**Portable fire monitor**

**Who and why**
- Industrial and municipal crews need a hand-aimed water monitor with shut-off and fog nozzle.
- One firefighter carries it to a clamp or tow-hitch post, sets it and can leave it running.

**Market**
- 1,000 a year. Middle price: cost matters, but after safety.

**Water**
- At least 1,700 L/min at 7 bar at the nozzle; can be cut to 1,400 L/min or less.
- Straight stream to fog in under half a turn.
- Flushes out 6 mm stones without tools.
- 12 bar flowing, 20 bar shut; no burst at 60 bar.
- Takes 1,560 N of jet thrust.

**Handling, in gloves**
- Aims up to 70° from straight ahead, on every side, and stays as set.
- One handle opens and shuts the water, with under 200 N at 12 bar. It stays part open, and can be locked shut against a 300 N pull.
- Faces at least six ways round the post.
- Cannot come off the post while flowing at 4 bar or more; otherwise releases with under 80 N.

**Size and mass, without nozzle**
- 10 kg or less.
- Stows, outlet lowered, in 320 mm wide x 320 mm high x 600 mm long.

**Must fit**
- Hose and nozzle: 2.5 inch NH, 7.5 threads an inch, NFPA 1963. The hose comes from below and must hang freely.
- Gauge: 1/8-27 NPT.
- Post: runs in an 86 mm bore, 78 mm tall, tapered crown, ring groove for a 10 mm pin centred 20 mm above the foot. Its sides may be cut to suit the lock.

**Environment**
- Outdoors, wet, gritty water.

**Maker**
- A general metal-products firm: machining, sheet metal and welding in house; outside foundries, forges, extruders, plastic and rubber moulders, heat treaters, coaters and parts dealers.

# The design

**Loads first**

1. **Flow and thrust.** I aim at 1,900 L/min. In a 57 mm waterway that is 0.0317 m³/s over 2,550 mm², or 12.4 m/s. If the jet carries the full 12 bar it leaves at 49 m/s, so the thrust is 31.7 kg/s x 49 = 1,550 N. That agrees with the brief's 1,560 N.

2. **Pressure.** At 20 bar a 74 mm swivel is pushed apart with 4,300 mm² x 2 MPa = 8.6 kN. Spread over 48 balls, that is 180 N each.

**Aiming without losing the waterway**

3. **Roll plus sweep.** The outlet rolls all round the waterway's axis and sweeps 0 to 80° from it. Together these cover every direction asked for. A second geared swivel could replace the sweep, but it would repeat the races, wheel, worm and housing, and mass is already the hardest target.

4. **Two ball joints, not one.** The elbow leaves the axis at 40°, and two joints bend 20° either way. One joint would need 35° either way for the brief's 70°. With this 43 mm ball radius, the ball's nose edge would then swing to 81° from the socket's axis, past the O-ring at 73°, and the opening would shrink to about 35 mm. At 20° the edge stops at 66°.

5. **Joints in step.** A fixed cam guides two acetal pads on the outlet, and a lever slotted on the lock screw completes the linkage, so both joints bend together. One knob rocks the lever, whose jaw pinches the cam and locks both. Cam and lever are 420 stainless at 50 HRC, because the jaw rubs there and this steel resists rust only when hardened and tempered low.

6. **Worm for the roll.** A single-start worm, module 2 on 26 mm, drives 46 teeth. Its lead angle is atan(2/26) = 4.4°, so friction above 0.08 holds the aim; greased teeth may give less, so this is to be tested. Two starts would be quicker but need 0.15, too much to expect of greased teeth. There is a crank on each side.

**Water on and off**

7. **Half-ball in an elbow.** The hose comes from below, so the valve is also the corner, and the dome parks above the stream. A full ball of the same 46 mm radius, bored 57 mm, weighs about 0.53 kg against about 0.16 kg. A butterfly disc only 10 mm thick would block 570 of 2,550 mm² when open. The dome seals on PTFE.

8. **Holding part open.** The water tries to shut the valve. A disc spring presses the trunnion's flange between two acetal washers with 1,500 N. At a friction of 0.175 on two faces of 15 mm mean radius, that is 8 Nm of drag, less 1 Nm at 12 bar, where the water pushes the trunnion out with 380 N.

9. **Handle.** The arms are 160 mm long, so 200 N gives 32 Nm. At 125 mm they would need up to 205 N, and with the valve open the grip would stand only 16 mm from the inlet's lugs, which can crush gloved fingers; at 160 mm it stands 16 + 35 x cos 45° = 41 mm away. A 6 mm pull pin, 31 mm from the axis, locks the valve shut. A 300 N pull puts 1,550 N on it, 55 MPa in shear.

**Staying on the post**

10. **Two pins in one bore, plus a latch.** A bought pull pin enters the post's ring groove. Above it, a sprung rotation pin enters one of eight flutes, which the post must have. Rolled sideways, the jet acts 132.5 mm from the post's axis: 207 Nm, or about 5 kN on the pin. Its nose tapers only 5° a side, so this pushes it back with only 440 N. At 0.92 MPa, where the thrust reaches 1,560 N, the water behind it (on 450 mm²) and its spring give about 470 N, and friction helps.

11. **Water guards the lock.** Inside that pin is a piston, which water from the body drives 10 mm forward into a recess in the flute. It blocks lift-off and the release levers, and its stem sinks in to show it. Spring and seals resist with 61 + 15 = 76 N on 330 mm², so it is home from 2.3 bar.

**Nozzle**

12. **Ring gap.** At the rated setting the baffle leaves a 4.1 mm gap of 960 mm². With a discharge coefficient of 0.88 this passes 1,900 L/min at 7 bar. One turn in leaves about 595 mm² and 1,200 L/min; two turns out open it to 7.2 mm for flushing. A ball detent marks the rated setting.

13. **Pattern.** The shaper moves 15 mm on a thread of 36 mm lead: 150° from fog to straight stream.

**Making**

- **Body, both elbows, middle and outlet segments:** A356-T6, gravity die cast with sand cores, machined, hard anodised and powder coated outside. A billet for the body alone would weigh about 15 kg. Casting asks for 2° of draft, a middle parting plane and stock on the fits. The temper must be ordered with the castings.
- **Adapters, toothed base, half-ball, nozzle barrel, shaper, baffle:** 6061 turned, then milled or hobbed, and hard anodised. Fits and threads allow for the coat.
- **Couplings:** sawn from a lugged 6061 extrusion, so the outline is constant along the length, but for the bevelled ends of the lugs.
- **Arms, cranks, follower:** milled from 6061 plate.
- **Trunnions, pins, shafts, worm:** 303 stainless, turned and passivated; the rotation pin has a PTFE film.
- **Cam:** cut from 420 plate, milled, hardened and ground. **Clamp lever:** investment cast.
- **Straightener and ribbed ring:** moulded in glass-filled nylon. **Bumper:** EPDM moulded onto the shaper.
- **Bought:** sealed 6202 bearing, balls, O-rings, pull pins, ball plunger, disc spring, wave washer, bushes, circlips and screws.

**Assembly**

1. Fit the mount lock's pins, spring and plug in the body, then the retract shaft and levers.
2. Screw the outlet elbow into the toothed base with threadlock. Drill both together for the dowel, since the thread's final angle is not controlled. Insert the base, fill its two races with balls and plug them.
3. Screw the worm and shaft into mesh; add circlip, sleeve and cranks.
4. Pass the half-ball through the valve's outlet port; fit the trunnions, washers, spring, seat, adapters and handle. Choose the shim by measured drag. Join the valve to the body and fill its race.
5. Add the middle and outlet segments, cam, lever, follower and lock knob. Check that the sweep drags evenly with the knob loose, and locks.
6. Build the nozzle aside, set the 4.1 mm gap with a gauge, clamp the detent sleeve there, and screw the nozzle on.

**Check against the brief**

- 1,700 L/min, and 1,400 or less: 1,900 and 1,200 calculated; to be tested.
- Pattern in under half a turn: met, 150°.
- 6 mm stones: met with the shaper drawn back to fog, 7.2 mm at the ring gap. In the straight-stream position only 5 mm stays open round the baffle, so the crew must twist to fog before flushing.
- 20 bar, and 60 bar without bursting: to be tested. Each ball-joint ear carries 5.3 kN at 20 bar (5,320 mm² x 2 MPa / 2).
- 1,560 N of thrust: to be tested. At the rated gap, 1,560 N is reached at 1,560 / (2 x 0.88 x 960) = 0.92 MPa at the nozzle. The pump operator must stay below 9 bar there, and lower when flushing. So 12 bar flowing is missed at the rated setting, where 12 bar at the nozzle would give 2,030 N; one turn in it gives 1,260 N. One cam pad is near its limit under the full thrust. All that carries the thrust, from cam pads to rotation pin, must be sized for 12 bar, flushing included; this adds mass, and the post's clamp must hold it too.
- 70° on every side: met, 80°.
- Aim stays set: missed with the lock knob loose; to be tested with it tight. The nozzle must be held by hand while the lock knob is loose. Let go, it can swing under the jet: a stronger spring under the knob must keep the jaw dragging on the cam, with a force still to be worked out.
- Handle under 200 N: to be tested. I estimate 102 to 137 N, and 160 N if the seat's friction reaches 0.1. Arms of 125 mm would then need 205 N: 205 x 125 / 160 = 160 N. Less drag would let the water shut the valve.
- Stays part open: to be tested; the estimated margin is small. If the valve creeps, a thicker shim must press harder.
- Locked shut against 300 N: to be tested, as the pin also bends.
- Six directions: met, eight.
- Stays on the post from 4 bar: 2.3 bar calculated; to be tested. With the valve shut and the body drained, it can be lifted off.
- Release under 80 N: 73 N calculated with the body drained; to be tested. Missed in a flow under 4 bar: water adds 45 N a bar behind the pin, and from 2.3 bar the piston blocks the levers. Must it release then? If so, the pin's rear must be sealed off, its nose kept in the flute in another way, and the piston made to move later. The spring seats the pin with 46 N and adds 1.5 N/mm: 46 + 8 x 1.5 + 15 = 73 N. One of 3.1 N/mm would make it 86 N. The 15 N of seal drag is a guess and one lever alone takes more, so the pull must still be measured on one lever.
- 10 kg: missed, about 11.8 kg estimated; the steel cam is part of that. The strength for 12 bar adds to it, by an amount still to be worked out: what is the most that the buyer would accept?
- Stowage: met, 283 x 282 x 556 mm.
- Threads, gauge port and post: sizes met (2.5-7.5 NH, 1/8-27 NPT, 86 mm bore 78 mm deep, pin 20 mm up), once the post has its flutes and recesses. The hose threads' blunt starts, which NFPA 1963 asks for, aren't in the model yet and must be added.
- Hose hangs freely: met; the valve turns all round on the body, and the hose coupling on the valve.
- Wet, gritty service: to be tested, above all the cam's rust resistance and the balls running in anodised aluminium.
- Gloves: to be tested on every knob and lever.
- Price: not costed; to be worked out for 1,000 a year.

One more trade-off: the waterway narrows to about 45 mm at a fully bent joint and to 50.5 mm beside the parked half-ball.

To the buyer: the drag on the nozzle, the strength for 12 bar and the hose threads' blunt starts are not in the model that follows. These three and your answers on the mass and on unlocking in a weak flow hold up its release.

design.py (build123d, millimetres) builds the pieces and their assembly, and ends with product, the parts list, where each made piece names the folder of its shop programs. Its other words: bodies: what moves as one, the first standing still; joins: how the copies of a body hold; joints: a tree, each at 0 in the pose drawn; after: joints that move first; holds_by: the pair that keeps a setting, or hand, or load; stops: copies that meet at the end of a range; loops: pins that close a linkage; couples: gears, screws, belts and cables; followers: pushed along until they touch; springs: their two ends; order: each copy with the way it comes from, and how far; show: about six seconds of the product at work; stands: false if it is held, hung or bolted down; mounted: what a wall, door or bench holds; along: threaded on before the wire is fixed; carries: the load of its use; yearly: how many are made in a year; spec: the ratings, loads, sizes and flows of such a product; tolerances: datums, sizes and fits that matter, by piece. Part 1 of 3:

FILE: design.py
from functools import cache
from math import acos, atan, atan2, cos, degrees, pi, radians, sin, sqrt, tan

from build123d import *


# Throughout
AXIS_Z = 139  # waterway above the socket's rim
WATERWAY = 57
NH_D, NH_INSIDE, NH_PITCH = 77.94, 78.4, 25.4 / 7.5  # NFPA 1963 2.5-7.5 NH hose thread, male and female (78.32 once anodised); without its blunt start
PORT_D, PORT_PITCH = 80, 1.5  # M80x1.5 of adapters and outlet elbow
EDGE, DRAFT = 0.4, 2
PLAY, COAT_PLAY, MOULD_PLAY = 0.1, 0.2, 0.7  # off the shaft: bare, hard anodised, and in a moulding
THREAD_PLAY = 0.12  # off a male thread's pitch diameter, for each hard anodised piece of the pair
PITCH = {6: 1, 8: 1.25, 10: 1.5, 12: 1.75, 14: 2, 16: 1.5, 20: 1.5}
TAP_DEPTH = {6: 16, 8: 14, 10: 18, 14: 16}
CLEAR, COUNTERBORE, COUNTERSINK = {6: 6.6, 8: 8.5, 10: 10.5}, {6: (12, 3.5), 8: (15, 4.5)}, 13.6  # holes for screws and their heads
WASHER_T = 2
GLAND = {1.6: (1.42, 2.2), 2: (1.6, 2.7), 2.5: (2, 3.4)}  # O-ring cord: its groove's depth and width
LEAD_IN = 0.5  # a side, at 30 degrees, where an O-ring enters a bore
PLUG_D, PLUG_PITCH, PLUG_CORE, PLUG_L, PLUG_KEY = 10, 25.4 / 27, 8.8, 8, 4.76  # gauge port and both plugs: 1/8-27 NPT, ASME B1.20.1, as at its small end; drawn without its 1:16 taper

# Swivels, inside
SWIVEL_D, SWIVEL_L, SWIVEL_RACE, SWIVEL_SEAL = 74, 18, 6.5, 13.5
SWIVEL_BALL, SWIVEL_BALLS, SPIGOT_PLAY = 4.76, 48, 0.5  # the balls carry, and the spigots run clear
RACE_ARC, RACE_PLAY = 0.12, 0.04  # a groove's radius and depth over the ball's: under thrust the balls bear on the flanks, at 40 to 50 degrees
COUPLING_D, COUPLING_L, LUG_R, LUG_W, LUGS = 90, 42, 54, 13, 3
GASKET_D, GASKET_BORE, GASKET_T, GASKET_SQUEEZE, GASKET_ROOM = 81, 65, 4.8, 0.7, 5.5  # 2.5 inch NH swivel gasket
ADAPTER_D, ADAPTER_FLANGE, ADAPTER_NOSE, ADAPTER_NECK = 86, 6, 22, 77.2
SPANNER_HOLES, SPANNER_D, SPANNER_DEPTH = 10, 3, 4  # only to spin the adapter in
SLOT_SPAN, SLOT_W, SLOT_DEPTH, SLOT_CORNER = 63.5, 10.2, 10, 1.8  # two slots in its bore take a 63 x 10 flat bar, which tightens and undoes it
INLET_TURN, NOZZLE_TURN, RING_TURN, BAFFLE_TURN = 58, -47, -11, -1  # where lugs, tab and scallops stand

# Body
REAR, FRONT, COLLAR_END, BARREL_D, COLLAR_D = -104, 61, -78, 114, 108
SOCKET_D, POST_D, SOCKET_TOP, SOCKET_FLOOR, SOCKET_MOUTH = 108, 86, -61, -58, 2.5  # takes the mounting post, whose tapered crown pushes both lock pins back
WEEP_X, WEEP_D = 20, 4  # drains the worm's room into the socket
PAD_R, PAD_W, PAD_H, PAD_Z = 58, 66, 58, -73
LATCH_Z, LATCH_BOSS, LATCH_FACE = -119, 26, 57
LATCH_THREAD, LATCH_PIN = 16, 10  # its pull pin enters the post's ring groove
LOOP_X, LOOP_D, LOOP_FOOT, LOOP_SHOULDER, LOOP_PEAK, LOOP_CORNER, LOOP_BOW = -21.5, 18, (66, 56), (75, 120), 140, 32, 165
PLINTH_W, PLINTH_TOP = 40, 61
HOUSING_R, HOUSING_W, HOUSING_FACE, HOUSING_PADS = 26.5, 53, 55, (40, 29)
FILL_FACE, FILL_BOSS = 61.1, 16  # bosses of the race plugs

# Mount lock, inside
LOCK_Z, LOCK_BOSS, LOCK_BORE, LOCK_X, LOCK_TRAVEL = -75, 52, 32.5, -52, 8
NOSE_D, NOSE_L, NOSE_TAPER = 22.4, 6.5, 5  # the rotation pin's nose in a flute of the post: so slight a taper doesn't cam out, even on its dry film
AXIAL_TRAVEL = 10  # under pressure the axial pin stands 3 beyond that nose, in a recess of the post, against lift-off
CLIP_BORE, CLIP_GROOVE, CLIP_T, CLIP_SLOT, CLIP_EDGE = 35, 37, 1.5, 1.6, 3  # DIN 472 35 x 1.5
PLUG_X, PLUG_FLANGE, PLUG_SPIGOT, PLUG_BOSS, PLUG_SEAL, STEM_RING = REAR + CLIP_EDGE + CLIP_SLOT, 2, 7.2, 11.4, 4.7, 8
PISTON_D, PISTON_X, PISTON_L, PISTON_ROD, STEM_D = 22, PLUG_X + PLUG_BOSS, 8.5, 16, 8
SPRING_D, SPRING_WIRE, SPRING_L, SPRING_FREE, SPRING_COILS = 20.5, 1.5, 23, 53.7, 4.3  # 1.5 N/mm, and 46 N to seat the pin
PASSAGE_X, PASSAGE_D, PIN_D, PIN_REAR = -85, 5, LOCK_BORE - 0.15, -84
PIN_CORD, PIN_SEAL, PISTON_SEAL = 1.6, -73, -81.6  # thin O-rings, squeezed 11%: together they drag about 15 N
PIN_GROOVE = PIN_D + 2 * GLAND[PIN_CORD][0]
RETRACT_D, RETRACT_THREAD, RETRACT_SHOULDER, RETRACT_END = 8, 6, 33, 44
LEVER_SEAT, LEVER_POCKET, LEVER_D, LEVER_L, LEVER_FLATS, LEVER_PILOT, LEVER_THREAD = 21, 20, 16, 46, 14, 11.5, 13

# Worm drive: a single start in a hobbed wheel, inside
MODULE, TEETH, WORM_PD, WORM_L, WHEEL_W, BACKLASH = 2, 46, 26, 32, 14, 0.2
LEAD, LEAD_ANGLE = pi * MODULE, degrees(atan(MODULE / WORM_PD))
WHEEL_PD = MODULE * TEETH / cos(radians(LEAD_ANGLE))
WORM_X, WORM_Z, CHAMBER_D, CHAMBER_END = -16, (WHEEL_PD + WORM_PD) / 2, 32, 38
BASE_D, BASE_STEP, BASE_TAIL, BASE_END, BASE_BORE, BASE_WAIST, BASE_RELIEF = 98, -56, -74, 71, 60, 82, (102, -30, 38)
BASE_RACES, BASE_BALL, BASE_BALLS, BASE_SEAL = (-46, 50), 7.94, 38, -66
WIPER_X, WIPER_GLAND = 57.5, 1.75  # a lightly squeezed O-ring keeps spray out and grease in
BEARING_BORE, BEARING_W = 15, 11  # 6202-2RS
BEARING_Y = HOUSING_FACE - CLIP_EDGE - CLIP_SLOT
SHAFT_D, JOURNAL_D, BUSH_D, SHAFT_END = 12, 18, 20, 79
KEY_W, KEY_L, KEY_DEPTH, KEYWAY_DEPTH = 4, 20, 2.5, 1.8  # DIN 6885 A 4 x 4 x 20
CRANK_Y, CRANK_R, CRANK_SPARE, CRANK_W, CRANK_T, CRANK_STEP = 57, 41, 21, 28, 32, 14
CRANK_SCREW, CRANK_SEAT, CRANK_HOLE = 9, 12.5, 23
KNOB_L, KNOB_NECK, KNOB_BALL, KNOB_CENTRE, KNOB_FLAT, SPINDLE_D, SPINDLE_HEAD = 52, 30, 42, 35, 18, 16, 22

# Valve
OUT_FACE, IN_FACE, CROWN_R, CHEEK, VALVE_WALL, PORT_ROOM = 64, 69, 62, 53, 7, 84
VALVE_X = REAR - ADAPTER_FLANGE - OUT_FACE
RIB_W, RIB_H, PORT_SEAL, PORT_SEAL_L = 14, 1.5, 81.2, 4.5
DOME_R, CUP_D, CUP_BORE, CUP_FLOOR, EAR_W, EAR_END = 46, 76, 60, 24, 28, -17  # half-ball
SEAT_D, SEAT_DEPTH, BARB, BARB_L = 70, 5, 0.4, 2
TANG_W, TANG_TIP, TRUNNION_D, TRUNNION_SHOULDER, LOWER_PIN = 12, 29, 20, 38.3, 12
POCKET_Y, THRUST_T, FLANGE_D, FLANGE_T, SHIM_T, DISC_T, DISC_H = 62, 2, 40, 5.5, 0.5, 1.5, 2.2  # the disc spring, 2.65 high when free, is shimmed to press with 1,500 N
FLANGE_Y, DISC_Y = POCKET_Y + THRUST_T, POCKET_Y + 2 * THRUST_T + FLANGE_T + SHIM_T
STOP_R, STOP_D, STOP_L, STOP_DEPTH, SQUARE, SQUARE_L, SQUARE_PLAY = 16, 8, 24, 15, 16, 8, 0.15
BOSS_D, BOSS_FACE, RETAINER_D, RETAINER_T, BOLT_R = 54, 75, 80, 15, 31
FAR_FACE, FAR_HEAD, FAR_HEX, FAR_JOURNAL, FAR_SEAL, FAR_SEAL_L, FAR_SPOT = 50, 7, 27, 16, 21, 3, 36
SHUT, STROKE, ARM_L, ARM_T, ARM_END, ARM_CHAMFER = 135, 90, 160, 12, 18, 2
NEAR_ARM, FAR_ARM = BOSS_FACE + RETAINER_T + 1, FAR_FACE + FAR_HEAD + 1
ARM_HOLES = [(56.5, 17), (79.5, 14), (99.5, 11)]  # distance, diameter
GRIP_D, GRIP_WAIST, GRIP_PITCH, GRIP_LAND, FINGERS, GRIP_THREAD, BUSHING_T = 36, 28, 30, 4, 4, 23, 8
GRIP_L = NEAR_ARM + FAR_ARM - 2 * BUSHING_T
PULL_THREAD, PULL_PIN, PULL_HOLE = 12, 6, 6.8  # the pin stands 1.5 diameters inside the retainer's rim
PULL_PITCH, PULL_TRAVEL, PULL_KNOB = 1.5, 8, 40

# Double ball swivel
BEND_X, ELBOW, SWING, FIRST_PIVOT, LINK = 77, 40, 20, 61, 51
SPIGOT_L, SPIGOT_ROOM, PILOT_L, PILOT_SEAL = 18, 22, 33, 28  # of the elbow, in the toothed base
DOWEL_X, DOWEL_D, DOWEL_L, DOWEL_FOOT = 64.5, 6, 12, 36  # through base and elbow, on the far side; drilled once both are coated and screwed home
STUD = LINK / 2 / cos(radians(SWING))  # lock screw beyond the first pivot
BALL_R, BALL_NOSE, CUP_R, CUP_OUT, EAR_R, EAR_Y = 43, 31, 43.3, 50, 17.5, 53.5
EAR_ROOM, EAR_FLOOR = EAR_R + 0.5, 40.8  # in the outlet's block
CUP_SEAL, CUP_GROOVE, CUP_GROOVE_W = 12.5, 88.2, 4.4
ELBOW_RIM, MIDDLE_RIM = 6, -1.2  # each stops the next segment at the end of its swing
PIVOT_D, PIVOT_THREAD, PIVOT_PITCH, PIVOT_FLOOR, PIVOT_SEAT, PIVOT_HEAD, PIVOT_KEY, PIVOT_KEY_L = 14, 16, 1, 32.5, 51.5, 19, 8, 6
ELBOW_EARS, MIDDLE_EARS = (ELBOW_RIM + 2, 30, 25), (MIDDLE_RIM - 2, 27, 50)  # height of the flanks, half width, where the round ends
BLOCK_REAR, BLOCK_FRONT, BLOCK_D, BLOCK_FACE, BLOCK_W, OUTLET_END = 15, 46, 89, 52, 80, 75
STRAIGHTENER_D, STRAIGHTENER_L, STRAIGHTENER_PROUD, STRAIGHTENER_BAND, VANE_T, VANE_HUB, VANES = 62, 36, 3.5, 18, 1.2, 24, 6
CAM_Y, CAM_T, CAM_CROWN, CAM_SCREW = 54.5, 10, 50, 25
FOLLOWER_SCREW, FOLLOWER_REAR, RIDER, RIDER_D, RIDER_DEPTH = (36, 25), 27, (20.5, 33), 8, 7.5
CLAMP_Y, CLAMP_T, CLAMP_TIP, CLAMP_FOOT = 66.5, 7.5, 29, 18
TOE_AT, TOE_L, TOE_W, TOE_T, TOE_PLAY, ANVIL_L, ANVIL_W = 35.5, 11, 34, 4, 0.3, 11, 24
LOCK_KNOB_D, LOCK_KNOB_L, LOCK_HUB_D, LOCK_HUB_L, LOCK_NUT_L, CAP_D, CAP_T = 56, 36, 34, 12, 24, 28, 2.5
STUD_FOOT, STUD_JOURNAL, STUD_THREAD, STUD_HEAD, STUD_HEAD_T, WAVE_T = 10, 14, 16, 20, 5.5, 0.3  # of the lock screw
KNOB_SEAT = CLAMP_Y + CLAMP_T + WAVE_T - CAM_Y - CAM_T  # above the cam
STUD_NECK = KNOB_SEAT + LOCK_NUT_L + PITCH[STUD_THREAD]
LOBE_AT, LOBE_R = 35, 16  # hollows between the knob's lobes

# Nozzle, from the coupling's front face
NOZZLE_AT = OUTLET_END + GASKET_T - GASKET_SQUEEZE + SWIVEL_L
SKIRT_END, GUIDE_D, SHAPER_TRAVEL, THROAT_D, THROAT_END = 56, 92, 15, 82, 150
SHAPER_THREAD, SHAPER_PITCH, STARTS, FLANK, FLANK_PLAY, HELIX_START = 90, 6, 6, 15, 0.3, 88.5  # Tr 90 x 36 P6: fog to straight stream in 150 degrees
SHAPER_LEAD, BARREL_ROOT, SHAPER_ROOT = STARTS * SHAPER_PITCH, SHAPER_THREAD - SHAPER_PITCH - 1, SHAPER_THREAD + 1
BARREL_THREAD, SHAPER_NUT, THROAT_SEAL = (94, 124), (95, 109), 145
MOUTH_D, MOUTH_R, LIP_ANGLE, BAFFLE_ANGLE, BAFFLE_RIM, BAFFLE_HUB = 62, 8, 40, 30, 152, 32  # the ring gap narrows to 4.1 and 960 mm2: 1,900 L/min at 7 bar
WEB_REAR, WEB_FRONT, WEB_HUB, SPOKE, SPOKES = 100, 115, 24, 5, 3
RING_BORE, RING_D, RING_L, RING_RIBS, TAB_W, TAB_L, TAB_T, STOP_SCREW = 102, 110, 14, 30, 19, 4.5, 1.7, 63
SHAPER_D, SHAPER_CORE, SHAPER_END, BUMPER_START = 105, 100, 152, 81
BUMPER_D, RIM_D, RIM_END, BUMPER_RIBS, FOG_TEETH = 106, 128, 162, 12, 36
BAFFLE_D, BAFFLE_NOSE, BAFFLE_TOP, SCALLOP_R, SCALLOP_AT, SCALLOP_FLOOR = 72, 117.5, 171, 30, 46, 158
BAFFLE_THREAD, BAFFLE_TRAVEL, FLUSH_TRAVEL = 14, 2, 4  # one turn in: 1,200 L/min; two turns out: a gap of 7 that flushes stones
STEM_BODY, STEM_SHOULDER, STEM_END, STEM_SEAL, STEM_HEX, STEM_HEX_L = 22, 131, 144, 124, 19, 4
STOP_THREAD, STOP_HOLE, STOP_HEAD_ROOM = 8, 8.2, 14
MARKS, MARK_DEPTH = [((18, 22), 5), ((18, -22), 2)], 4  # place and diameter of the dots that show more and less flow
DETENT_Z, DETENT_TURN, DIMPLE_D = 159, 120, 5.2  # a ball plunger in the baffle drops into one dimple of a fixed sleeve, at the rated flow only, and holds with 0.8 Nm
DETENT_THREAD, DETENT_L, DETENT_BALL, DETENT_STROKE, DETENT_NOSE = 10, 23, 6, 2, 7.2
SLEEVE_D, SLEEVE_NECK, SLEEVE_HEAD, SLEEVE_BORE = STOP_HEAD_ROOM - COAT_PLAY, 11.4, 155.5, CLEAR[6]  # its head is the stop for flushing
SLEEVE_SEAT, SLEEVE_RECESS, INDEX_W, INDEX_DEPTH = 163, 10.5, 3, 1  # at the rated flow its rim is level with the dome, and its notch points at the large dot
INDEX_TURN = degrees(atan2(*MARKS[0][0][::-1]))
BALL_SEATED = (SLEEVE_D - DIMPLE_D) / 2 + DETENT_BALL / 2 / sin(radians(45))  # its centre, from the axis

CUT, KEEP, UP = Mode.SUBTRACT, Mode.INTERSECT, (Align.CENTER, Align.CENTER, Align.MIN)
ALONG_X, NEAR, FAR = Rot(0, 90, 0), Rot(90, 0, 0), Rot(-90, 0, 0)  # z along +x, -y and +y
FLIP = Rot(180, 0, 0)
SIDE = Plane((0, 0, 0), (0, 0, 1), (0, -1, 0)).location  # a plate beside a pipe, x along the pipe


def polar(r, angle):
    return r * cos(radians(angle)), r * sin(radians(angle))


def leg(r, side):
    """The other leg of a right triangle whose hypotenuse is r."""
    return sqrt(r * r - side * side)


def outline(*corners, edge=0):
    """A face through (x, y) corners, anticlockwise. A third number is the radius of the arc that leads to that corner, + if convex."""
    with BuildSketch() as sketch:
        with BuildLine():
            for a, b in zip(corners[-1:] + corners, corners):
                RadiusArc(a[:2], b[:2], -b[2]) if len(b) > 2 else Line(a[:2], b[:2])
        make_face()
        square = [b for a, b, c in zip(corners[-1:] + corners, corners, corners[1:] + corners[:1])
                  if edge and b[0] and len(b) == len(c) == 2 and (Vector(b) - a[:2]).normalized().cross((Vector(c) - b).normalized()).Z > 0.97]
        if square:
            chamfer([sketch.vertices().sort_by_distance(b)[0] for b in square], edge)
    return sketch.face()


def both_sides(*corners):
    """The outline whose upper half runs through the corners, from +x to -x."""
    lower = [(a[0], -a[1], *b[2:]) for a, b in zip(corners, corners[1:] + ((0, 0),))][::-1]
    lower = lower[not corners[-1][1]:]
    return outline(*corners[not corners[0][1]:], *lower)


def spin(*corners, edge=EDGE, mode=Mode.ADD):
    """Revolves an outline of (r, z) corners about z, its square edges broken."""
    add(Solid.revolve(Plane.XZ * outline(*corners, edge=edge * (mode != CUT)), 360, Axis.Z), mode=mode)


def rod(d, z0, z1, mode=Mode.ADD):
    with Locations((0, 0, min(z0, z1))):
        Cylinder(d / 2, abs(z1 - z0), align=UP, mode=mode)


def hole(d, z0, z1):
    rod(d, z0, z1, CUT)


def boss(d, z0, z1, draft=DRAFT):
    """A drafted boss, d across at its top z1."""
    with Locations((0, 0, z0)):
        Cone(d / 2 + (z1 - z0) * tan(radians(draft)), d / 2, z1 - z0, align=UP)


def tapped(d, z, sign, depth=None):
    """A blind tapped hole from z, up (1) or down (-1), and its deeper core hole."""
    depth = depth or TAP_DEPTH[d]
    hole(d, z, z + sign * depth)
    hole(core(d), z, z + sign * (depth + 3 * PITCH[d]))


def counterbored(d):
    CounterBoreHole(CLEAR[d] / 2, COUNTERBORE[d][0] / 2, COUNTERBORE[d][1])


def core(d):
    return round(d - PITCH[d] + 0.001, 1)


def groove(d0, d1, z, width):
    spin((d0 / 2, z - width / 2), (d1 / 2, z - width / 2), (d1 / 2, z + width / 2), (d0 / 2, z + width / 2), mode=CUT)


def gland(bore, z, cord=2.5, depth=None):
    """An O-ring's groove in a shaft that runs in this bore."""
    groove(bore - 2 * (depth or GLAND[cord][0]), bore + 1, z, GLAND[cord][1])


def race(d, z, ball, side):
    """A ball groove in a bore (side 1) or on a spigot (-1)."""
    with Locations((0, 0, z)):
        Torus(d / 2 - side * (RACE_ARC - RACE_PLAY), ball / 2 + RACE_ARC, mode=CUT)


def lead_in(d, z, sign, width=LEAD_IN):
    """Opens the mouth of a bore that runs from z, up (1) or down (-1)."""
    end = z + sign * width / tan(radians(30))
    spin((0, z), (d / 2 + width, z), (d / 2, end), (0, end), mode=CUT)


def flats(across, z0, z1, count=2):
    with PolarLocations(across / 2, count), Locations((0, 0, z0)):
        Box(across, 3 * across, z1 - z0, align=(Align.MIN, Align.CENTER, Align.MIN), mode=CUT)


def hex_socket(across, z0, z1):
    with BuildSketch(Plane.XY.offset(z0)) as key:
        RegularPolygon(across / 2, 6, major_radius=False)
    extrude(key.sketch, z1 - z0, mode=CUT)


def newest(part):
    """The creases where the last feature meets the rest."""
    return part.edges(Select.NEW)


# ---- Body and mount lock

LOCK = Pos(0, 0, LOCK_Z) * ALONG_X
WORM = Pos(WORM_X, 0, WORM_Z)
RACE_PLUGS = [Pos(x, 0, 0) * FAR for x in BASE_RACES]
SWIVEL_PLUG = Pos(REAR + SWIVEL_RACE, 0, 0) * FAR


def pillow(face, half, drafts, rounding):
    """A face on the parting plane, raised to the near and the far side with these drafts and rounded edges."""
    with BuildPart() as block:
        for side, draft in zip((-1, 1), drafts):
            extrude(Plane.XZ * face, half, dir=(0, side, 0), taper=draft)
        fillet(block.faces().filter_by(Axis.Y).edges(), rounding)
    return block.part


def name_pad():
    with BuildPart() as pad:
        with BuildSketch(Plane.XZ.offset(30)), Locations((0, PAD_Z)):
            RectangleRounded(PAD_W + 2, PAD_H + 2, 9)
        extrude(amount=PAD_R, taper=2 * DRAFT)
        rod(2 * PAD_R, -AXIS_Z, 0, KEEP)
        fillet(pad.faces().sort_by(lambda f: f.center().Y)[0].edges(), 3)
    return pad.part

@cache
def body_shell():
    """The body's outside, before any bore."""
    with BuildPart() as body:
        with Locations(ALONG_X):
            spin((0, REAR), (COLLAR_D / 2 - 1.5, REAR), (COLLAR_D / 2, REAR + 1.5), (COLLAR_D / 2, COLLAR_END - 6), (BARREL_D / 2, COLLAR_END),
                 (BARREL_D / 2, FRONT - 2), (BARREL_D / 2 - 2, FRONT), (0, FRONT))
        spin((0, -AXIS_Z), (SOCKET_D / 2 - 1, -AXIS_Z), (SOCKET_D / 2, 4 - AXIS_Z), (SOCKET_D / 2, 0), (0, 0), edge=0)
        fillet(newest(body), 5)
        # Worm housing, and the plinth of the carrying loop
        with BuildSketch(mode=Mode.PRIVATE) as housing, Locations((WORM_X, WORM_Z - HOUSING_R)):
            SlotCenterToCenter(2 * HOUSING_R, 2 * HOUSING_R, rotation=90)
        add(pillow(housing.face(), HOUSING_W, (DRAFT, 3 * DRAFT), 4))
        fillet(newest(body), 4)
        for side, pad in zip((NEAR, FAR), HOUSING_PADS):
            with Locations(WORM * side):
                boss(pad, HOUSING_W - 6, HOUSING_FACE, 10)
        with BuildSketch(mode=Mode.PRIVATE) as plinth, Locations((LOOP_X, PLINTH_TOP - 8)):
            RectangleRounded(FRONT - REAR - 6, 18, 7)
        add(pillow(plinth.face(), PLINTH_W / 2, (2 * DRAFT, 2 * DRAFT), 4))
        with BuildLine(Plane.XZ) as path:
            half = [(LOOP_X + x, z) for x, z in (LOOP_FOOT, LOOP_SHOULDER)]
            FilletPolyline(*half, (LOOP_X, LOOP_PEAK), *[(2 * LOOP_X - x, z) for x, z in half[::-1]], radius=(LOOP_CORNER, LOOP_BOW, LOOP_CORNER))
        with BuildSketch(Plane(path.line @ 0, z_dir=path.line % 0)):
            Circle(LOOP_D / 2)
        sweep(path=path.line)
        for side in 1, -1:
            with Locations(Pos(LOOP_X + side * (LOOP_FOOT[0] + 1), 0, PLINTH_TOP) * Rot(0, side * 8, 0)):
                spin((0, -6), (LOOP_D / 2 + 3.5, -6), (LOOP_D / 2 + 3.5, 1), (LOOP_D / 2 - 0.5, 12, -20), (0, 12), edge=0)
        # Lock housing
        with BuildSketch(Plane.YZ.offset(REAR)), Locations((0, LOCK_Z * 0.75)):
            SlotCenterToCenter(-LOCK_Z / 2, LOCK_BOSS, rotation=90)
        extrude(amount=-REAR - POST_D / 2)
        # Name pads, and bosses for the pull pin and the race plugs
        add([name_pad(), name_pad().rotate(Axis.Z, 180)])
        with Locations(Pos(0, 0, LATCH_Z) * NEAR):
            boss(LATCH_BOSS, POST_D / 2, LATCH_FACE, 5)
        with Locations(*RACE_PLUGS):
            boss(FILL_BOSS, BASE_D / 2, FILL_FACE, 5)
    return body.part


def make_body():
    with BuildPart() as body:
        add(body_shell())
        with Locations(ALONG_X):
            hole(SWIVEL_D, REAR, BASE_STEP)
            hole(BASE_D, BASE_STEP, FRONT)
            hole(*BASE_RELIEF)
            spin((0, REAR), (SWIVEL_D / 2 + 1, REAR), (SWIVEL_D / 2, REAR + 1.5), (0, REAR + 1.5), mode=CUT)
            spin((0, BASE_STEP - 2), (SWIVEL_D / 2, BASE_STEP - 2), (SWIVEL_D / 2 + 1, BASE_STEP), (0, BASE_STEP), mode=CUT)
            lead_in(BASE_D, FRONT, -1)
            race(SWIVEL_D, REAR + SWIVEL_RACE, SWIVEL_BALL, 1)
            for x in BASE_RACES:
                race(BASE_D, x, BASE_BALL, 1)
        with Locations(SWIVEL_PLUG):
            hole(6, 0, COLLAR_D)
        with Locations(*RACE_PLUGS):
            hole(10, 0, FILL_FACE)
        with Locations(WORM * NEAR):
            hole(CHAMBER_D, -CHAMBER_END, HOUSING_FACE)
            hole(CLIP_BORE, BEARING_Y - BEARING_W, HOUSING_FACE)
            hole(CLIP_GROOVE, BEARING_Y, BEARING_Y + CLIP_SLOT)
            hole(BUSH_D, -HOUSING_FACE, 0)
        hole(POST_D, -AXIS_Z, SOCKET_TOP)
        hole(POST_D - 4, -AXIS_Z, SOCKET_FLOOR)
        lead_in(POST_D, -AXIS_Z, 1, SOCKET_MOUTH)
        with Locations((WEEP_X, 0)):
            hole(WEEP_D, SOCKET_FLOOR, 0)
        with Locations(Pos(0, 0, LATCH_Z) * NEAR):
            hole(LATCH_THREAD, 0, LATCH_FACE)
        with Locations(LOCK):
            hole(LOCK_BORE, REAR, -30)
            groove(LOCK_BORE - 1, PIN_GROOVE, PIN_SEAL, GLAND[PIN_CORD][1])
            lead_in(LOCK_BORE, PLUG_X + PLUG_FLANGE, 1)
            hole(CLIP_BORE, REAR, PLUG_X + PLUG_FLANGE)
            hole(CLIP_GROOVE, PLUG_X - CLIP_SLOT, PLUG_X)
        with Locations((PASSAGE_X, 0, LOCK_Z)):
            hole(PASSAGE_D, 0, -LOCK_Z)
            hole(PLUG_D, -LOCK_BOSS, 0)
        for side in NEAR, FAR:
            for start, width in (LEVER_SEAT, LEVER_POCKET), (0, RETRACT_D + COAT_PLAY):
                with BuildSketch(Plane(Pos(LOCK_X - LOCK_TRAVEL / 2, 0, LOCK_Z) * side).offset(start)):
                    SlotCenterToCenter(LOCK_TRAVEL, width)
                extrude(amount=PAD_R, mode=CUT)
    return body.part


def make_rotation_pin():
    """Lies along z as it lies along x in the body. Its nose fits a flute of the post."""
    r, rear, seat, nose = PIN_D / 2, PIN_REAR, PISTON_X + PISTON_L + SPRING_L, -POST_D / 2
    shoulder, tip = nose - 0.3, nose + NOSE_L
    root = NOSE_D / 2 + (tip - shoulder) * tan(radians(NOSE_TAPER))
    with BuildPart() as pin:
        spin((PISTON_D / 2 + 0.6, rear), (r, rear), (r, nose - 1.5), (r - LEAD_IN, shoulder), (root, shoulder), (NOSE_D / 2, tip),
             (PISTON_ROD / 2, tip), (PISTON_ROD / 2, seat), (PISTON_D / 2, seat), (PISTON_D / 2, rear + 1.2))
        with Locations(Pos(0, 0, LOCK_X) * NEAR):
            hole(RETRACT_D + PLAY, -r, r)
    return pin.part


def axial_pin_blank():
    r, front, nose = (PISTON_D - PLAY) / 2, PISTON_X + PISTON_L, -POST_D / 2 - 0.5
    rod_r, stem, tip = (PISTON_ROD - COAT_PLAY) / 2, (STEM_D - PLAY) / 2, PLUG_X - CLIP_SLOT - AXIAL_TRAVEL
    with BuildPart() as pin:
        spin((0, tip), (stem, tip), (stem, PISTON_X), (r, PISTON_X), (r, front), (rod_r, front), (rod_r, nose - 4), (rod_r - 1, nose), (0, nose))
        gland(PISTON_D, PISTON_SEAL, PIN_CORD)
    return pin.part


def make_axial_pin():
    with BuildPart() as pin:
        add(axial_pin_blank())
        with BuildSketch(Plane.XZ), Locations((0, LOCK_X - AXIAL_TRAVEL / 2)):
            SlotCenterToCenter(AXIAL_TRAVEL, RETRACT_D + COAT_PLAY, rotation=90)
        extrude(amount=PISTON_ROD, both=True, mode=CUT)
    return pin.part


def make_lock_spring():
    with BuildPart() as spring:
        rod(SPRING_D, 0, SPRING_L)
        hole(SPRING_D - 2 * SPRING_WIRE, 0, SPRING_L)
    return spring.part


def make_indicator_plug():
    """It seals behind a step, so that its O-ring passes the circlip's groove untouched."""
    r, spigot, flange = (CLIP_BORE - COAT_PLAY) / 2, (LOCK_BORE - COAT_PLAY) / 2, PLUG_FLANGE - PLAY
    with BuildPart() as plug:
        spin((0, 0), (r, 0), (r, flange), (spigot, flange), (spigot, PLUG_SPIGOT), (9, PLUG_SPIGOT), (9, PLUG_BOSS), (0, PLUG_BOSS), edge=0.2)
        hole(STEM_D, 0, PLUG_BOSS)
        gland(LOCK_BORE, PLUG_SEAL, 2)
        groove(STEM_D - 1, STEM_D + 2 * GLAND[2][0], STEM_RING, GLAND[2][1])
    return plug.part


def make_retract_shaft():
    r, m, shoulder, end = RETRACT_D / 2, RETRACT_THREAD / 2, RETRACT_SHOULDER, RETRACT_END
    with BuildPart() as shaft:
        spin((0, -end), (m, -end), (m, -shoulder), (r, -shoulder), (r, shoulder), (m, shoulder), (m, end), (0, end), edge=0.2)
        for side in 1, -1:
            groove(4.7, RETRACT_D, side * (shoulder + 1), 2)
    return shaft.part


def make_retract_lever():
    r = LEVER_D / 2
    with BuildPart() as lever:
        spin((0, 0), (r, 0), (r, LEVER_L - 17), (r + 4, LEVER_L - 4, -24), (r + 4, LEVER_L - 1.5), (0, LEVER_L, 50))
        hole(RETRACT_D + PLAY, 0, LEVER_PILOT)
        tapped(RETRACT_THREAD, LEVER_PILOT, 1, LEVER_THREAD)
        flats(LEVER_FLATS, 0, LEVER_FLATS)
    return lever.part


# ---- Swivels


def make_adapter():
    """In the body it carries an O-ring; in the coupling the hose's gasket seals on its end, and the coupling spins free."""
    bore, m, r, end = WATERWAY / 2, PORT_D / 2, (SWIVEL_D - SPIGOT_PLAY) / 2, ADAPTER_FLANGE + SWIVEL_L
    with BuildPart() as adapter:
        spin((SEAT_D / 2, -ADAPTER_NOSE), (m - 1, -ADAPTER_NOSE), (m, 1 - ADAPTER_NOSE), (m, 0), (ADAPTER_D / 2, 0), (ADAPTER_D / 2, ADAPTER_FLANGE - 0.3),
             (r, ADAPTER_FLANGE - 0.3), (r, end), (bore, end), (bore, SEAT_DEPTH - ADAPTER_NOSE), (SEAT_D / 2, SEAT_DEPTH - ADAPTER_NOSE))
        groove(ADAPTER_NECK, PORT_D + 1, -2, 4)
        hole(SEAT_D + 2 * BARB + 0.2, SEAT_DEPTH - ADAPTER_NOSE - BARB_L - PLAY, SEAT_DEPTH - ADAPTER_NOSE)
        race(SWIVEL_D, ADAPTER_FLANGE + SWIVEL_RACE, SWIVEL_BALL, -1)
        gland(SWIVEL_D, ADAPTER_FLANGE + SWIVEL_SEAL)
        with PolarLocations(ADAPTER_D / 2, SPANNER_HOLES), Locations(Pos(0, 0, ADAPTER_FLANGE / 2) * ALONG_X):
            hole(SPANNER_D, -SPANNER_DEPTH, 1)
        with BuildSketch(Plane.XY.offset(end)):
            RectangleRounded(SLOT_SPAN, SLOT_W, SLOT_CORNER)
        extrude(amount=-SLOT_DEPTH, mode=CUT)
    return adapter.part


def coupling_outline():
    with BuildSketch() as ring:
        Circle(COUPLING_D / 2)
        with PolarLocations(COUPLING_D / 2, LUGS):
            RectangleRounded(2 * LUG_R - COUPLING_D, LUG_W, 2.5)
        fillet([v for v in ring.vertices() if abs(Vector(v).length - COUPLING_D / 2) < 0.01 and abs(v.Y) > 1], 1.5)
    return ring.face()


def make_coupling():
    r, thread = COUPLING_D / 2, SWIVEL_L + GASKET_ROOM
    with BuildPart() as coupling:
        extrude(coupling_outline(), COUPLING_L)
        spin((SWIVEL_D / 2 + 1, 0), (r + 0.5, 0), (LUG_R + 1, 5), (LUG_R + 1, COUPLING_L - 5), (r + 0.5, COUPLING_L), (NH_INSIDE / 2, COUPLING_L),
             (NH_INSIDE / 2, SWIVEL_L), (SWIVEL_D / 2, SWIVEL_L), (SWIVEL_D / 2, 1.5), edge=0, mode=KEEP)
        hole(GASKET_D + 0.5, SWIVEL_L, thread)
        race(SWIVEL_D, SWIVEL_RACE, SWIVEL_BALL, 1)
        with Locations(COUPLING_PLUG):
            hole(6, 0, LUG_R)
    return coupling.part


COUPLING_PLUG = Pos(0, 0, SWIVEL_RACE) * Rot(0, -90, 0)


# ---- Valve

PORTS = [Pos(OUT_FACE, 0, 0) * ALONG_X, Pos(0, 0, -IN_FACE) * FLIP]
GAUGE_PORT = Rot(0, -90, 0) * Pos(0, 0, CROWN_R + RIB_H)
BOLTS = [polar(BOLT_R, SHUT + turn) for turn in (-90, 90)]
STOP_PIN = polar(STOP_R, SHUT)


def spheroid(r, half):
    with BuildPart() as lump:
        with BuildSketch():
            Ellipse(r, half)
            split(bisect_by=Plane.YZ)
        revolve(axis=Axis.Y)
    return lump.part.rotate(Axis.Y, -SHUT)


@cache
def valve_room():
    with BuildPart() as room:
        add(spheroid(CROWN_R - VALVE_WALL, CHEEK - VALVE_WALL))
        for port, face in zip(PORTS, (OUT_FACE, IN_FACE)):
            with Locations(port):
                spin((0, -face), (PORT_ROOM / 2 - 3, -face), (PORT_ROOM / 2, -face + 20), (PORT_ROOM / 2, -ADAPTER_NOSE), (PORT_D / 2 - 3, 5 - ADAPTER_NOSE), (0, 5 - ADAPTER_NOSE), edge=0)
        with Locations(NEAR, FAR):
            spin((0, TRUNNION_SHOULDER + 1), (15, TRUNNION_SHOULDER + 1), (24, CHEEK), (0, CHEEK), mode=CUT)
    return room.part


@cache
def valve_shell():
    """The valve elbow's outside, before any bore."""
    r, neck, hub, lobe = COLLAR_D / 2, CHEEK - 3, BOSS_D / 2 + 2, 9
    flank = degrees(acos((hub - lobe) / BOLT_R))
    (x, y), (u, v) = polar(hub, flank), polar(lobe, flank)
    with BuildPart() as elbow:
        add(spheroid(CROWN_R, CHEEK))
        with BuildSketch(Plane.XZ.offset(25)):  # the drive boss reaches out to the retainer's screws
            add(both_sides((BOLT_R + lobe, 0), (BOLT_R + u, v, lobe), (x, y), (-x, y, hub), (-BOLT_R - u, v), (-BOLT_R - lobe, 0, lobe)), rotation=SHUT - 90)
        extrude(amount=BOSS_FACE - 25, taper=DRAFT)
        fillet(newest(elbow), 8)
        for port, face in zip(PORTS, (OUT_FACE, IN_FACE)):
            with Locations(port):
                spin((0, -face), (neck, -face), (neck + 1, -32), (r, -26), (r, -4), (r - 4, 0), (0, 0), edge=0)
        with Locations(NEAR):  # crown rib
            spin((0, -RIB_W / 2 - 2), (CROWN_R - 2, -RIB_W / 2 - 2), (CROWN_R + RIB_H - 0.5, -RIB_W / 2), (CROWN_R + RIB_H - 0.5, RIB_W / 2, 50),
                 (CROWN_R - 2, RIB_W / 2 + 2), (0, RIB_W / 2 + 2), edge=0)
    return elbow.part


def make_valve_elbow():
    with BuildPart() as elbow:
        add(valve_shell())
        add(valve_room(), mode=CUT)
        with Locations(*PORTS):
            hole(PORT_D, -ADAPTER_NOSE - 1, 0)
            spin((0, -PORT_SEAL_L), (PORT_SEAL / 2, -PORT_SEAL_L), (PORT_SEAL / 2, -0.6), (PORT_SEAL / 2 + 0.4, 0), (0, 0), mode=CUT)
        with Locations(NEAR):
            hole(TRUNNION_D, 0, BOSS_FACE)
            hole(FLANGE_D + 1, POCKET_Y, BOSS_FACE)
            lead_in(TRUNNION_D, POCKET_Y, -1, 2 * LEAD_IN)
            with Locations(STOP_PIN):
                hole(STOP_D, POCKET_Y - STOP_DEPTH, POCKET_Y)
            with Locations(*BOLTS):
                tapped(6, BOSS_FACE, -1)
        with Locations(FAR):
            hole(TRUNNION_D, 0, CHEEK)
            hole(FAR_SEAL, FAR_FACE - FAR_SEAL_L, CHEEK)
            hole(FAR_SPOT, FAR_FACE, CHEEK + 1)
            lead_in(FAR_SEAL, FAR_FACE, -1)
        with Locations(GAUGE_PORT):
            hole(PLUG_D, -12, 1)
    return elbow.part


def half_ball_blank():
    r, bore = CUP_D / 2, CUP_BORE / 2
    with BuildPart() as cup:
        spin((bore, EAR_END), (r, EAR_END), (r, leg(DOME_R, r)), (0, DOME_R, DOME_R), (0, CUP_FLOOR + 12), (12, CUP_FLOOR + 12), (bore, CUP_FLOOR))
    return cup.part


def make_half_ball():
    with BuildPart() as ball:
        add(half_ball_blank())
        flats(EAR_W, EAR_END, CUP_FLOOR - 2)
        with BuildSketch(Plane.XZ):
            RectangleRounded(TANG_W, TRUNNION_D + 3, 3.3)
        extrude(amount=CUP_D, mode=CUT)
        with BuildSketch(Plane.XZ):  # slotted, so that the water presses the dome on its seat
            SlotCenterToCenter(1, LOWER_PIN, rotation=90)
        extrude(amount=-CUP_D, mode=CUT)
    return ball.part


def make_valve_seat():
    bore, r, lip, back = WATERWAY / 2, SEAT_D / 2 + 0.05, SEAT_D / 2 - 3, OUT_FACE - ADAPTER_NOSE + SEAT_DEPTH
    with BuildPart() as seat:
        spin((bore, leg(DOME_R, bore)), (lip, leg(DOME_R, lip), -DOME_R), (r, leg(DOME_R, lip)),
             (r, back - BARB_L), (r + BARB, back - BARB_L), (r + BARB, back - BARB_L + 0.5), (r - BARB, back), (bore, back), edge=0)
    return seat.part


def drive_trunnion_blank():
    r, top, end = (TRUNNION_D - PLAY) / 2, FLANGE_Y + FLANGE_T, NEAR_ARM + SQUARE_L
    with BuildPart() as trunnion:
        spin((0, TANG_TIP), (r, TANG_TIP), (r, FLANGE_Y), (FLANGE_D / 2, FLANGE_Y), (FLANGE_D / 2, top), (r, top), (r, end), (0, end))
        gland(TRUNNION_D, CHEEK - 3)
        tapped(10, end, -1)
    return trunnion.part


def stop_notch():
    """Its ends lie flat against the stop dowel."""
    width = STOP_D + PLAY
    with BuildSketch(Plane.XY.offset(FLANGE_Y)) as notch:
        SlotArc(Edge.make_circle(STOP_R, start_angle=-STROKE, end_angle=0), width)
        with PolarLocations(STOP_R, 2, -STROKE, STROKE, endpoint=True):
            Rectangle(STOP_D, width, align=(Align.MIN, Align.CENTER))
    return notch.sketch.face()


def make_drive_trunnion():
    """x lies along the arm."""
    with BuildPart() as trunnion:
        add(drive_trunnion_blank())
        with Locations(Rot(0, 0, 90 - SHUT)):
            flats(TANG_W - PLAY, TANG_TIP, TRUNNION_SHOULDER)
        flats(SQUARE - SQUARE_PLAY, NEAR_ARM - 0.5, NEAR_ARM + SQUARE_L, 4)
        extrude(stop_notch(), FLANGE_T, mode=CUT)
    return trunnion.part


def make_thrust_washer():
    """Its notch lies round the stop dowel, so that it can't turn."""
    with BuildPart() as washer:
        with BuildSketch():
            Circle(FLANGE_D / 2)
            Circle((TRUNNION_D + MOULD_PLAY) / 2, mode=CUT)
            with Locations((STOP_R + STOP_D / 2, 0)):
                SlotCenterToCenter(STOP_D, STOP_D + MOULD_PLAY / 2, mode=CUT)
        extrude(amount=THRUST_T)
    return washer.part


def hexagon(across, z0, z1):
    """Trims a round head to a hexagon."""
    with Locations(Rot(0, 0, 30)):
        flats(across, z0, z1, 6)

def lower_trunnion_blank():
    m, pin, head, journal = TRUNNION_D / 2, (LOWER_PIN - PLAY) / 2, 15, (FAR_JOURNAL - 0.04) / 2
    shoulder, tip, top = TRUNNION_SHOULDER - FAR_FACE, TANG_TIP - FAR_FACE, FAR_HEAD + 1 + ARM_T + 0.3
    with BuildPart() as trunnion:
        spin((0, tip), (pin, tip), (pin, shoulder), (m - 1, shoulder), (m, shoulder + 1), (m, 0), (head, 0), (head, FAR_HEAD), (journal, FAR_HEAD), (journal, top), (0, top))
        groove(FAR_SEAL - 2 * GLAND[2][0], TRUNNION_D + 1, -FAR_SEAL_L / 2, FAR_SEAL_L)
        tapped(10, top, -1)
    return trunnion.part


def make_lower_trunnion():
    with BuildPart() as trunnion:
        add(lower_trunnion_blank())
        hexagon(FAR_HEX, 0, FAR_HEAD)
    return trunnion.part


def make_retainer():
    r, spigot, low = RETAINER_D / 2, (FLANGE_D + 1 - COAT_PLAY) / 2, DISC_Y + DISC_H - BOSS_FACE
    with BuildPart() as retainer:
        spin((0, low), (spigot, low), (spigot, 0), (r - 1, 0), (r, 1), (r, RETAINER_T - 1.5), (r - 1.5, RETAINER_T), (0, RETAINER_T))
        hole(TRUNNION_D, low, RETAINER_T)
        with Locations(polar(BOLT_R, SHUT)):
            hole(PULL_HOLE, RETAINER_T - PULL_TRAVEL - 1, RETAINER_T)
        with Locations((*BOLTS[0], RETAINER_T)):
            counterbored(6)
        with Locations((*BOLTS[1], RETAINER_T)):
            CounterSinkHole(CLEAR[6] / 2, COUNTERSINK / 2, counter_sink_angle=90)
    return retainer.part


def arm(*hub):
    """A lightened arm with chamfered edges; hub: the rest of its outline."""
    with BuildPart() as plate:
        extrude(both_sides((ARM_L + ARM_END, 0), (ARM_L - 11, leg(ARM_END, 11), ARM_END), (ARM_L - 24, 10.5, -24), (44, 17), *hub), ARM_T)
        chamfer(plate.faces().filter_by(Axis.Z).edges(), ARM_CHAMFER)
        for at, d in ARM_HOLES:
            with Locations((at, 0)):
                spin((0, 0), (d / 2 + 1, 0), (d / 2, 1), (d / 2, ARM_T - 1), (d / 2 + 1, ARM_T), (0, ARM_T), mode=CUT)
        with Locations((ARM_L, 0)):
            hole(CLEAR[10], 0, ARM_T)
    return plate.part


def make_drive_arm():
    with BuildPart() as drive:
        add(arm((22, 17.5), (-17, 18.5, -32), (-22, 18), (-28.5, 0, 28.5)))
        hole(CLEAR[10], 0, ARM_T)
        with Locations((BOLT_R, 0)):
            hole(PULL_THREAD, 0, ARM_T)
        with BuildSketch():
            RectangleRounded(SQUARE, SQUARE, 2.3)
        extrude(amount=SQUARE_L, mode=CUT)
    return drive.part


def make_floating_arm():
    with BuildPart() as floating:
        add(arm((0, 17), (-17, 0, 17)))
        hole(FAR_JOURNAL + 2, 0, ARM_T)
    return floating.part


def make_grip():
    r, span = GRIP_D / 2, GRIP_PITCH - GRIP_LAND
    dip = (GRIP_D - GRIP_WAIST) / 2
    scoop, first = (span ** 2 / 4 + dip ** 2) / (2 * dip), (GRIP_L - FINGERS * GRIP_PITCH + GRIP_LAND) / 2
    waists = [c for k in range(FINGERS) for c in ((r, first + k * GRIP_PITCH), (r, first + k * GRIP_PITCH + span, -scoop))]
    with BuildPart() as grip:
        spin((0, 0), (r, 0), *waists, (r, GRIP_L), (0, GRIP_L))
        tapped(10, 0, 1, GRIP_THREAD)
        tapped(10, GRIP_L, -1, GRIP_THREAD)
    return grip.part


def tube(d, bore, length, edge=EDGE):
    with BuildPart() as piece:
        spin((0, 0), (d / 2, 0), (d / 2, length), (0, length), edge=edge)
        if bore:
            hole(bore, 0, length)
    return piece.part


def make_grip_bushing():
    return tube(GRIP_D, CLEAR[10], BUSHING_T, 1)


# ---- Worm drive

DOWEL = Pos(DOWEL_X, 0, 0) * FAR


def tooth_gap():
    """The involute gap between two teeth of the wheel, centred on +x."""
    r, base = WHEEL_PD / 2, WHEEL_PD / 2 * cos(radians(20))
    involute = lambda radius: tan(acos(base / radius)) - acos(base / radius)
    half = lambda radius: degrees(pi / 2 / TEETH + BACKLASH / 2 / r + involute(radius) - involute(r))
    flank = [polar(radius, half(radius)) for radius in (r - 1.25 * MODULE, r - MODULE / 2, r, r + MODULE / 2, r + 1.2 * MODULE)]
    with BuildLine() as gap:
        Spline(*flank)
        mirror(about=Plane.XZ)
        for x, y in flank[0], flank[-1]:
            Line((x, y), (x, -y))
    return gap.wire()


def base_blank():
    """Lies along z as it lies along x in the body."""
    tail, r, waist, tip, bore = (SWIVEL_D - SPIGOT_PLAY) / 2, (BASE_D - SPIGOT_PLAY) / 2, BASE_WAIST / 2, WHEEL_PD / 2 + MODULE, SWIVEL_D / 2
    rear, front, socket = WORM_X - WHEEL_W / 2, WORM_X + WHEEL_W / 2, BASE_END - SPIGOT_ROOM
    with BuildPart() as base:
        spin((WATERWAY / 2, BASE_TAIL), (tail - 1, BASE_TAIL), (tail, BASE_TAIL + 2), (tail, BASE_STEP + 1), (r, BASE_STEP + 1), (r, rear - 14), (waist, rear - 14),
             (waist, rear), (tip, rear), (tip, front), (waist, front), (waist, BASE_RACES[1] - 12), (r, BASE_RACES[1] - 12), (r, BASE_END),
             (PORT_D / 2, BASE_END), (PORT_D / 2, socket), (bore, socket), (bore, WORM_X - 24), (WATERWAY / 2, BASE_STEP - 2), edge=0)
        hole(PORT_D + 0.6, socket, BASE_END - SPIGOT_L)
        lead_in(SWIVEL_D, socket, -1, 2 * LEAD_IN)
        gland(SWIVEL_D, BASE_SEAL)
        gland(BASE_D, WIPER_X, 2, WIPER_GLAND)
        for z in BASE_RACES:
            race(BASE_D, z, BASE_BALL, -1)
    return base.part


def make_toothed_base():
    reach = WHEEL_W / 2 + 1
    twist = degrees(reach * tan(radians(LEAD_ANGLE)) / (WHEEL_PD / 2))
    gap = Solid.make_loft([Pos(0, 0, WORM_X + side * reach) * Rot(0, 0, side * twist) * tooth_gap() for side in (-1, 1)], ruled=True)
    with BuildPart() as base:
        add(base_blank())
        with PolarLocations(0, TEETH, 180 / TEETH):
            add(gap, mode=CUT)
        with Locations(ALONG_X.inverse() * DOWEL):
            hole(DOWEL_D, 0, BASE_D)
    return base.part


WORM_TIP, WORM_ROOT = WORM_PD / 2 + MODULE, WORM_PD / 2 - 1.2 * MODULE


def worm_gap(r):
    return LEAD / 2 + 2 * (r - WORM_PD / 2) * tan(radians(20))


def worm_blank():
    return Pos(0, 0, -WORM_L / 2) * tube(2 * WORM_TIP, SHAFT_D, WORM_L)


def make_worm():
    out = WORM_TIP + 0.3
    section = Plane.XZ * outline((WORM_ROOT, -worm_gap(WORM_ROOT) / 2), (out, -worm_gap(out) / 2), (out, worm_gap(out) / 2), (WORM_ROOT, worm_gap(WORM_ROOT) / 2))
    turn = Solid.sweep(section, Edge.make_helix(LEAD, LEAD, WORM_PD / 2), is_frenet=True)
    with BuildPart() as worm:
        add(worm_blank())
        for k in range(-3, 3):
            add(Pos(0, 0, k * LEAD) * turn, mode=CUT)
        Box(SHAFT_D / 2 + KEYWAY_DEPTH, KEY_W, WORM_L, align=(Align.MIN, Align.CENTER, Align.CENTER), mode=CUT)
    return worm.part


def cross_hole(d, z):
    with Locations(Pos(0, 0, z) * NEAR):
        hole(d, -CRANK_W, CRANK_W)


def make_drive_shaft():
    r, seat, head, step = (SHAFT_D - 0.02) / 2, (BEARING_BORE + 0.01) / 2, (JOURNAL_D - 0.04) / 2, BEARING_Y - BEARING_W + 0.5
    with BuildPart() as shaft:
        spin((0, -SHAFT_END), (r, -SHAFT_END), (r, step), (seat, step), (seat, BEARING_Y), (head, BEARING_Y), (head, SHAFT_END), (0, SHAFT_END))
        for side in 1, -1:
            cross_hole(6, side * (CRANK_Y + CRANK_SCREW))
        with BuildSketch(Plane.YZ.offset(SHAFT_D / 2 - KEY_DEPTH)):
            SlotOverall(KEY_L + 0.2, KEY_W, rotation=90)
        extrude(amount=SHAFT_D, mode=CUT)
    return shaft.part


def make_worm_spacer():
    return tube(JOURNAL_D + 1, SHAFT_D, BEARING_Y - BEARING_W - WORM_L / 2)


def make_shaft_sleeve():
    with BuildPart() as sleeve:
        add(tube(JOURNAL_D - PLAY, SHAFT_D, SHAFT_END - WORM_L / 2))
        cross_hole(CLEAR[6], CRANK_Y + CRANK_SCREW - WORM_L / 2)
    return sleeve.part


def make_crank():
    """x runs from the shaft to the knob."""
    with BuildPart() as crank:
        with BuildSketch(), Locations(((CRANK_R - CRANK_SPARE) / 2, 0)):
            SlotCenterToCenter(CRANK_R + CRANK_SPARE, CRANK_W)
        extrude(amount=CRANK_T)
        fillet(crank.faces().sort_by(Axis.Z)[-1].edges(), 3)
        with BuildSketch() as step:
            add(outline((0, -CRANK_W / 2), (0, -CRANK_W), (3 * CRANK_W, -CRANK_W), (3 * CRANK_W, CRANK_W), (0, CRANK_W), (0, CRANK_W / 2)))
            Circle(CRANK_W / 2, mode=CUT)
        extrude(amount=CRANK_STEP, mode=CUT)
        with BuildSketch(Plane.XY.offset(CRANK_T)) as recess:
            add(both_sides((18, 10.5), (-30, 6.5)))
            fillet(recess.vertices(), 3.5)
        extrude(amount=-1, mode=CUT)
        with Locations((0, 0), (-CRANK_SPARE, 0)):
            hole(JOURNAL_D, 0, CRANK_HOLE)
            cross_hole(CLEAR[6], CRANK_SCREW)
            with Locations(Pos(0, 0, CRANK_SCREW) * NEAR, Pos(0, 0, CRANK_SCREW) * FAR):
                hole(COUNTERBORE[6][0], CRANK_SEAT, CRANK_W)
        with Locations((CRANK_R, 0)):
            hole(CLEAR[10], 0, CRANK_T)
    return crank.part


def crank_knob_blank():
    neck, r, head = KNOB_NECK / 2, KNOB_BALL / 2, SPINDLE_HEAD / 2
    with BuildPart() as knob:
        spin((0, 0), (neck, 0), (neck, KNOB_CENTRE - leg(r, neck)), (leg(r, KNOB_L - KNOB_CENTRE), KNOB_L, r), (head, KNOB_L), (head, KNOB_L - 4), (0, KNOB_L - 4))
        hole(SPINDLE_D, 0, KNOB_L)
    return knob.part


def make_crank_knob():
    with BuildPart() as knob:
        add(crank_knob_blank())
        flats(2 * KNOB_FLAT, 0, KNOB_L, 5)
    return knob.part


def make_knob_spindle():
    r, head, under = SPINDLE_D / 2 - 0.15, SPINDLE_HEAD / 2 - 0.2, KNOB_L - 3.4
    with BuildPart() as spindle:
        spin((0, 0), (r, 0), (r, under), (head, under), (head, KNOB_L), (0, KNOB_L))
        tapped(10, 0, 1)
    return spindle.part


# ---- Double ball swivel: each pipe lies along z, its pivot's axis along y

LEG = Rot(0, 90 - ELBOW, 0)
FIRST = LEG * Pos(0, 0, FIRST_PIVOT)
CAM_BOLTS = [(0, CAM_SCREW), (0, -CAM_SCREW)]
FOLLOWER_BOLTS, RIDERS = ([(s, t), (s, -t)] for s, t in (FOLLOWER_SCREW, RIDER))


def ears(rim, half, round_end):
    """The two cheeks that carry the trunnions; they fall away to the socket's rim."""
    with BuildPart() as cheeks:
        extrude(SIDE * Pos(0, 0, 30) * both_sides((EAR_R, 0), (*polar(EAR_R, round_end), EAR_R), (rim, half - 4), (rim - 8, half, 6), (-15, 20), (-18, 0, 60)), EAR_Y - 30, taper=DRAFT)
        mirror(about=Plane.XZ)
    add(cheeks.part)


def socket(bore):
    """A ball's socket about the origin, with its O-ring groove and its trunnions' threads."""
    spin((0, -leg(CUP_R, bore / 2)), (bore / 2, -leg(CUP_R, bore / 2)), (CUP_R, 0, CUP_R), (CUP_R, 2 * EAR_R), (0, 2 * EAR_R), mode=CUT)
    hole(CUP_GROOVE, -CUP_SEAL - CUP_GROOVE_W / 2, -CUP_SEAL + CUP_GROOVE_W / 2)
    with Locations(NEAR, FAR):
        hole(PIVOT_THREAD, 0, EAR_Y)
        hole(PIVOT_HEAD + 1, PIVOT_SEAT, EAR_Y)


def ball_end(shoulder):
    """A ball's outline from its nose to a short neck under that shoulder."""
    nose, neck = -leg(BALL_R, BALL_NOSE), leg(BALL_R, shoulder - 0.5)
    return (0, nose), (BALL_NOSE, nose), (neck, shoulder - 0.5, BALL_R), (neck, shoulder)


def pivot_holes():
    with Locations(NEAR, FAR):
        hole(PIVOT_D, PIVOT_FLOOR, BALL_R)
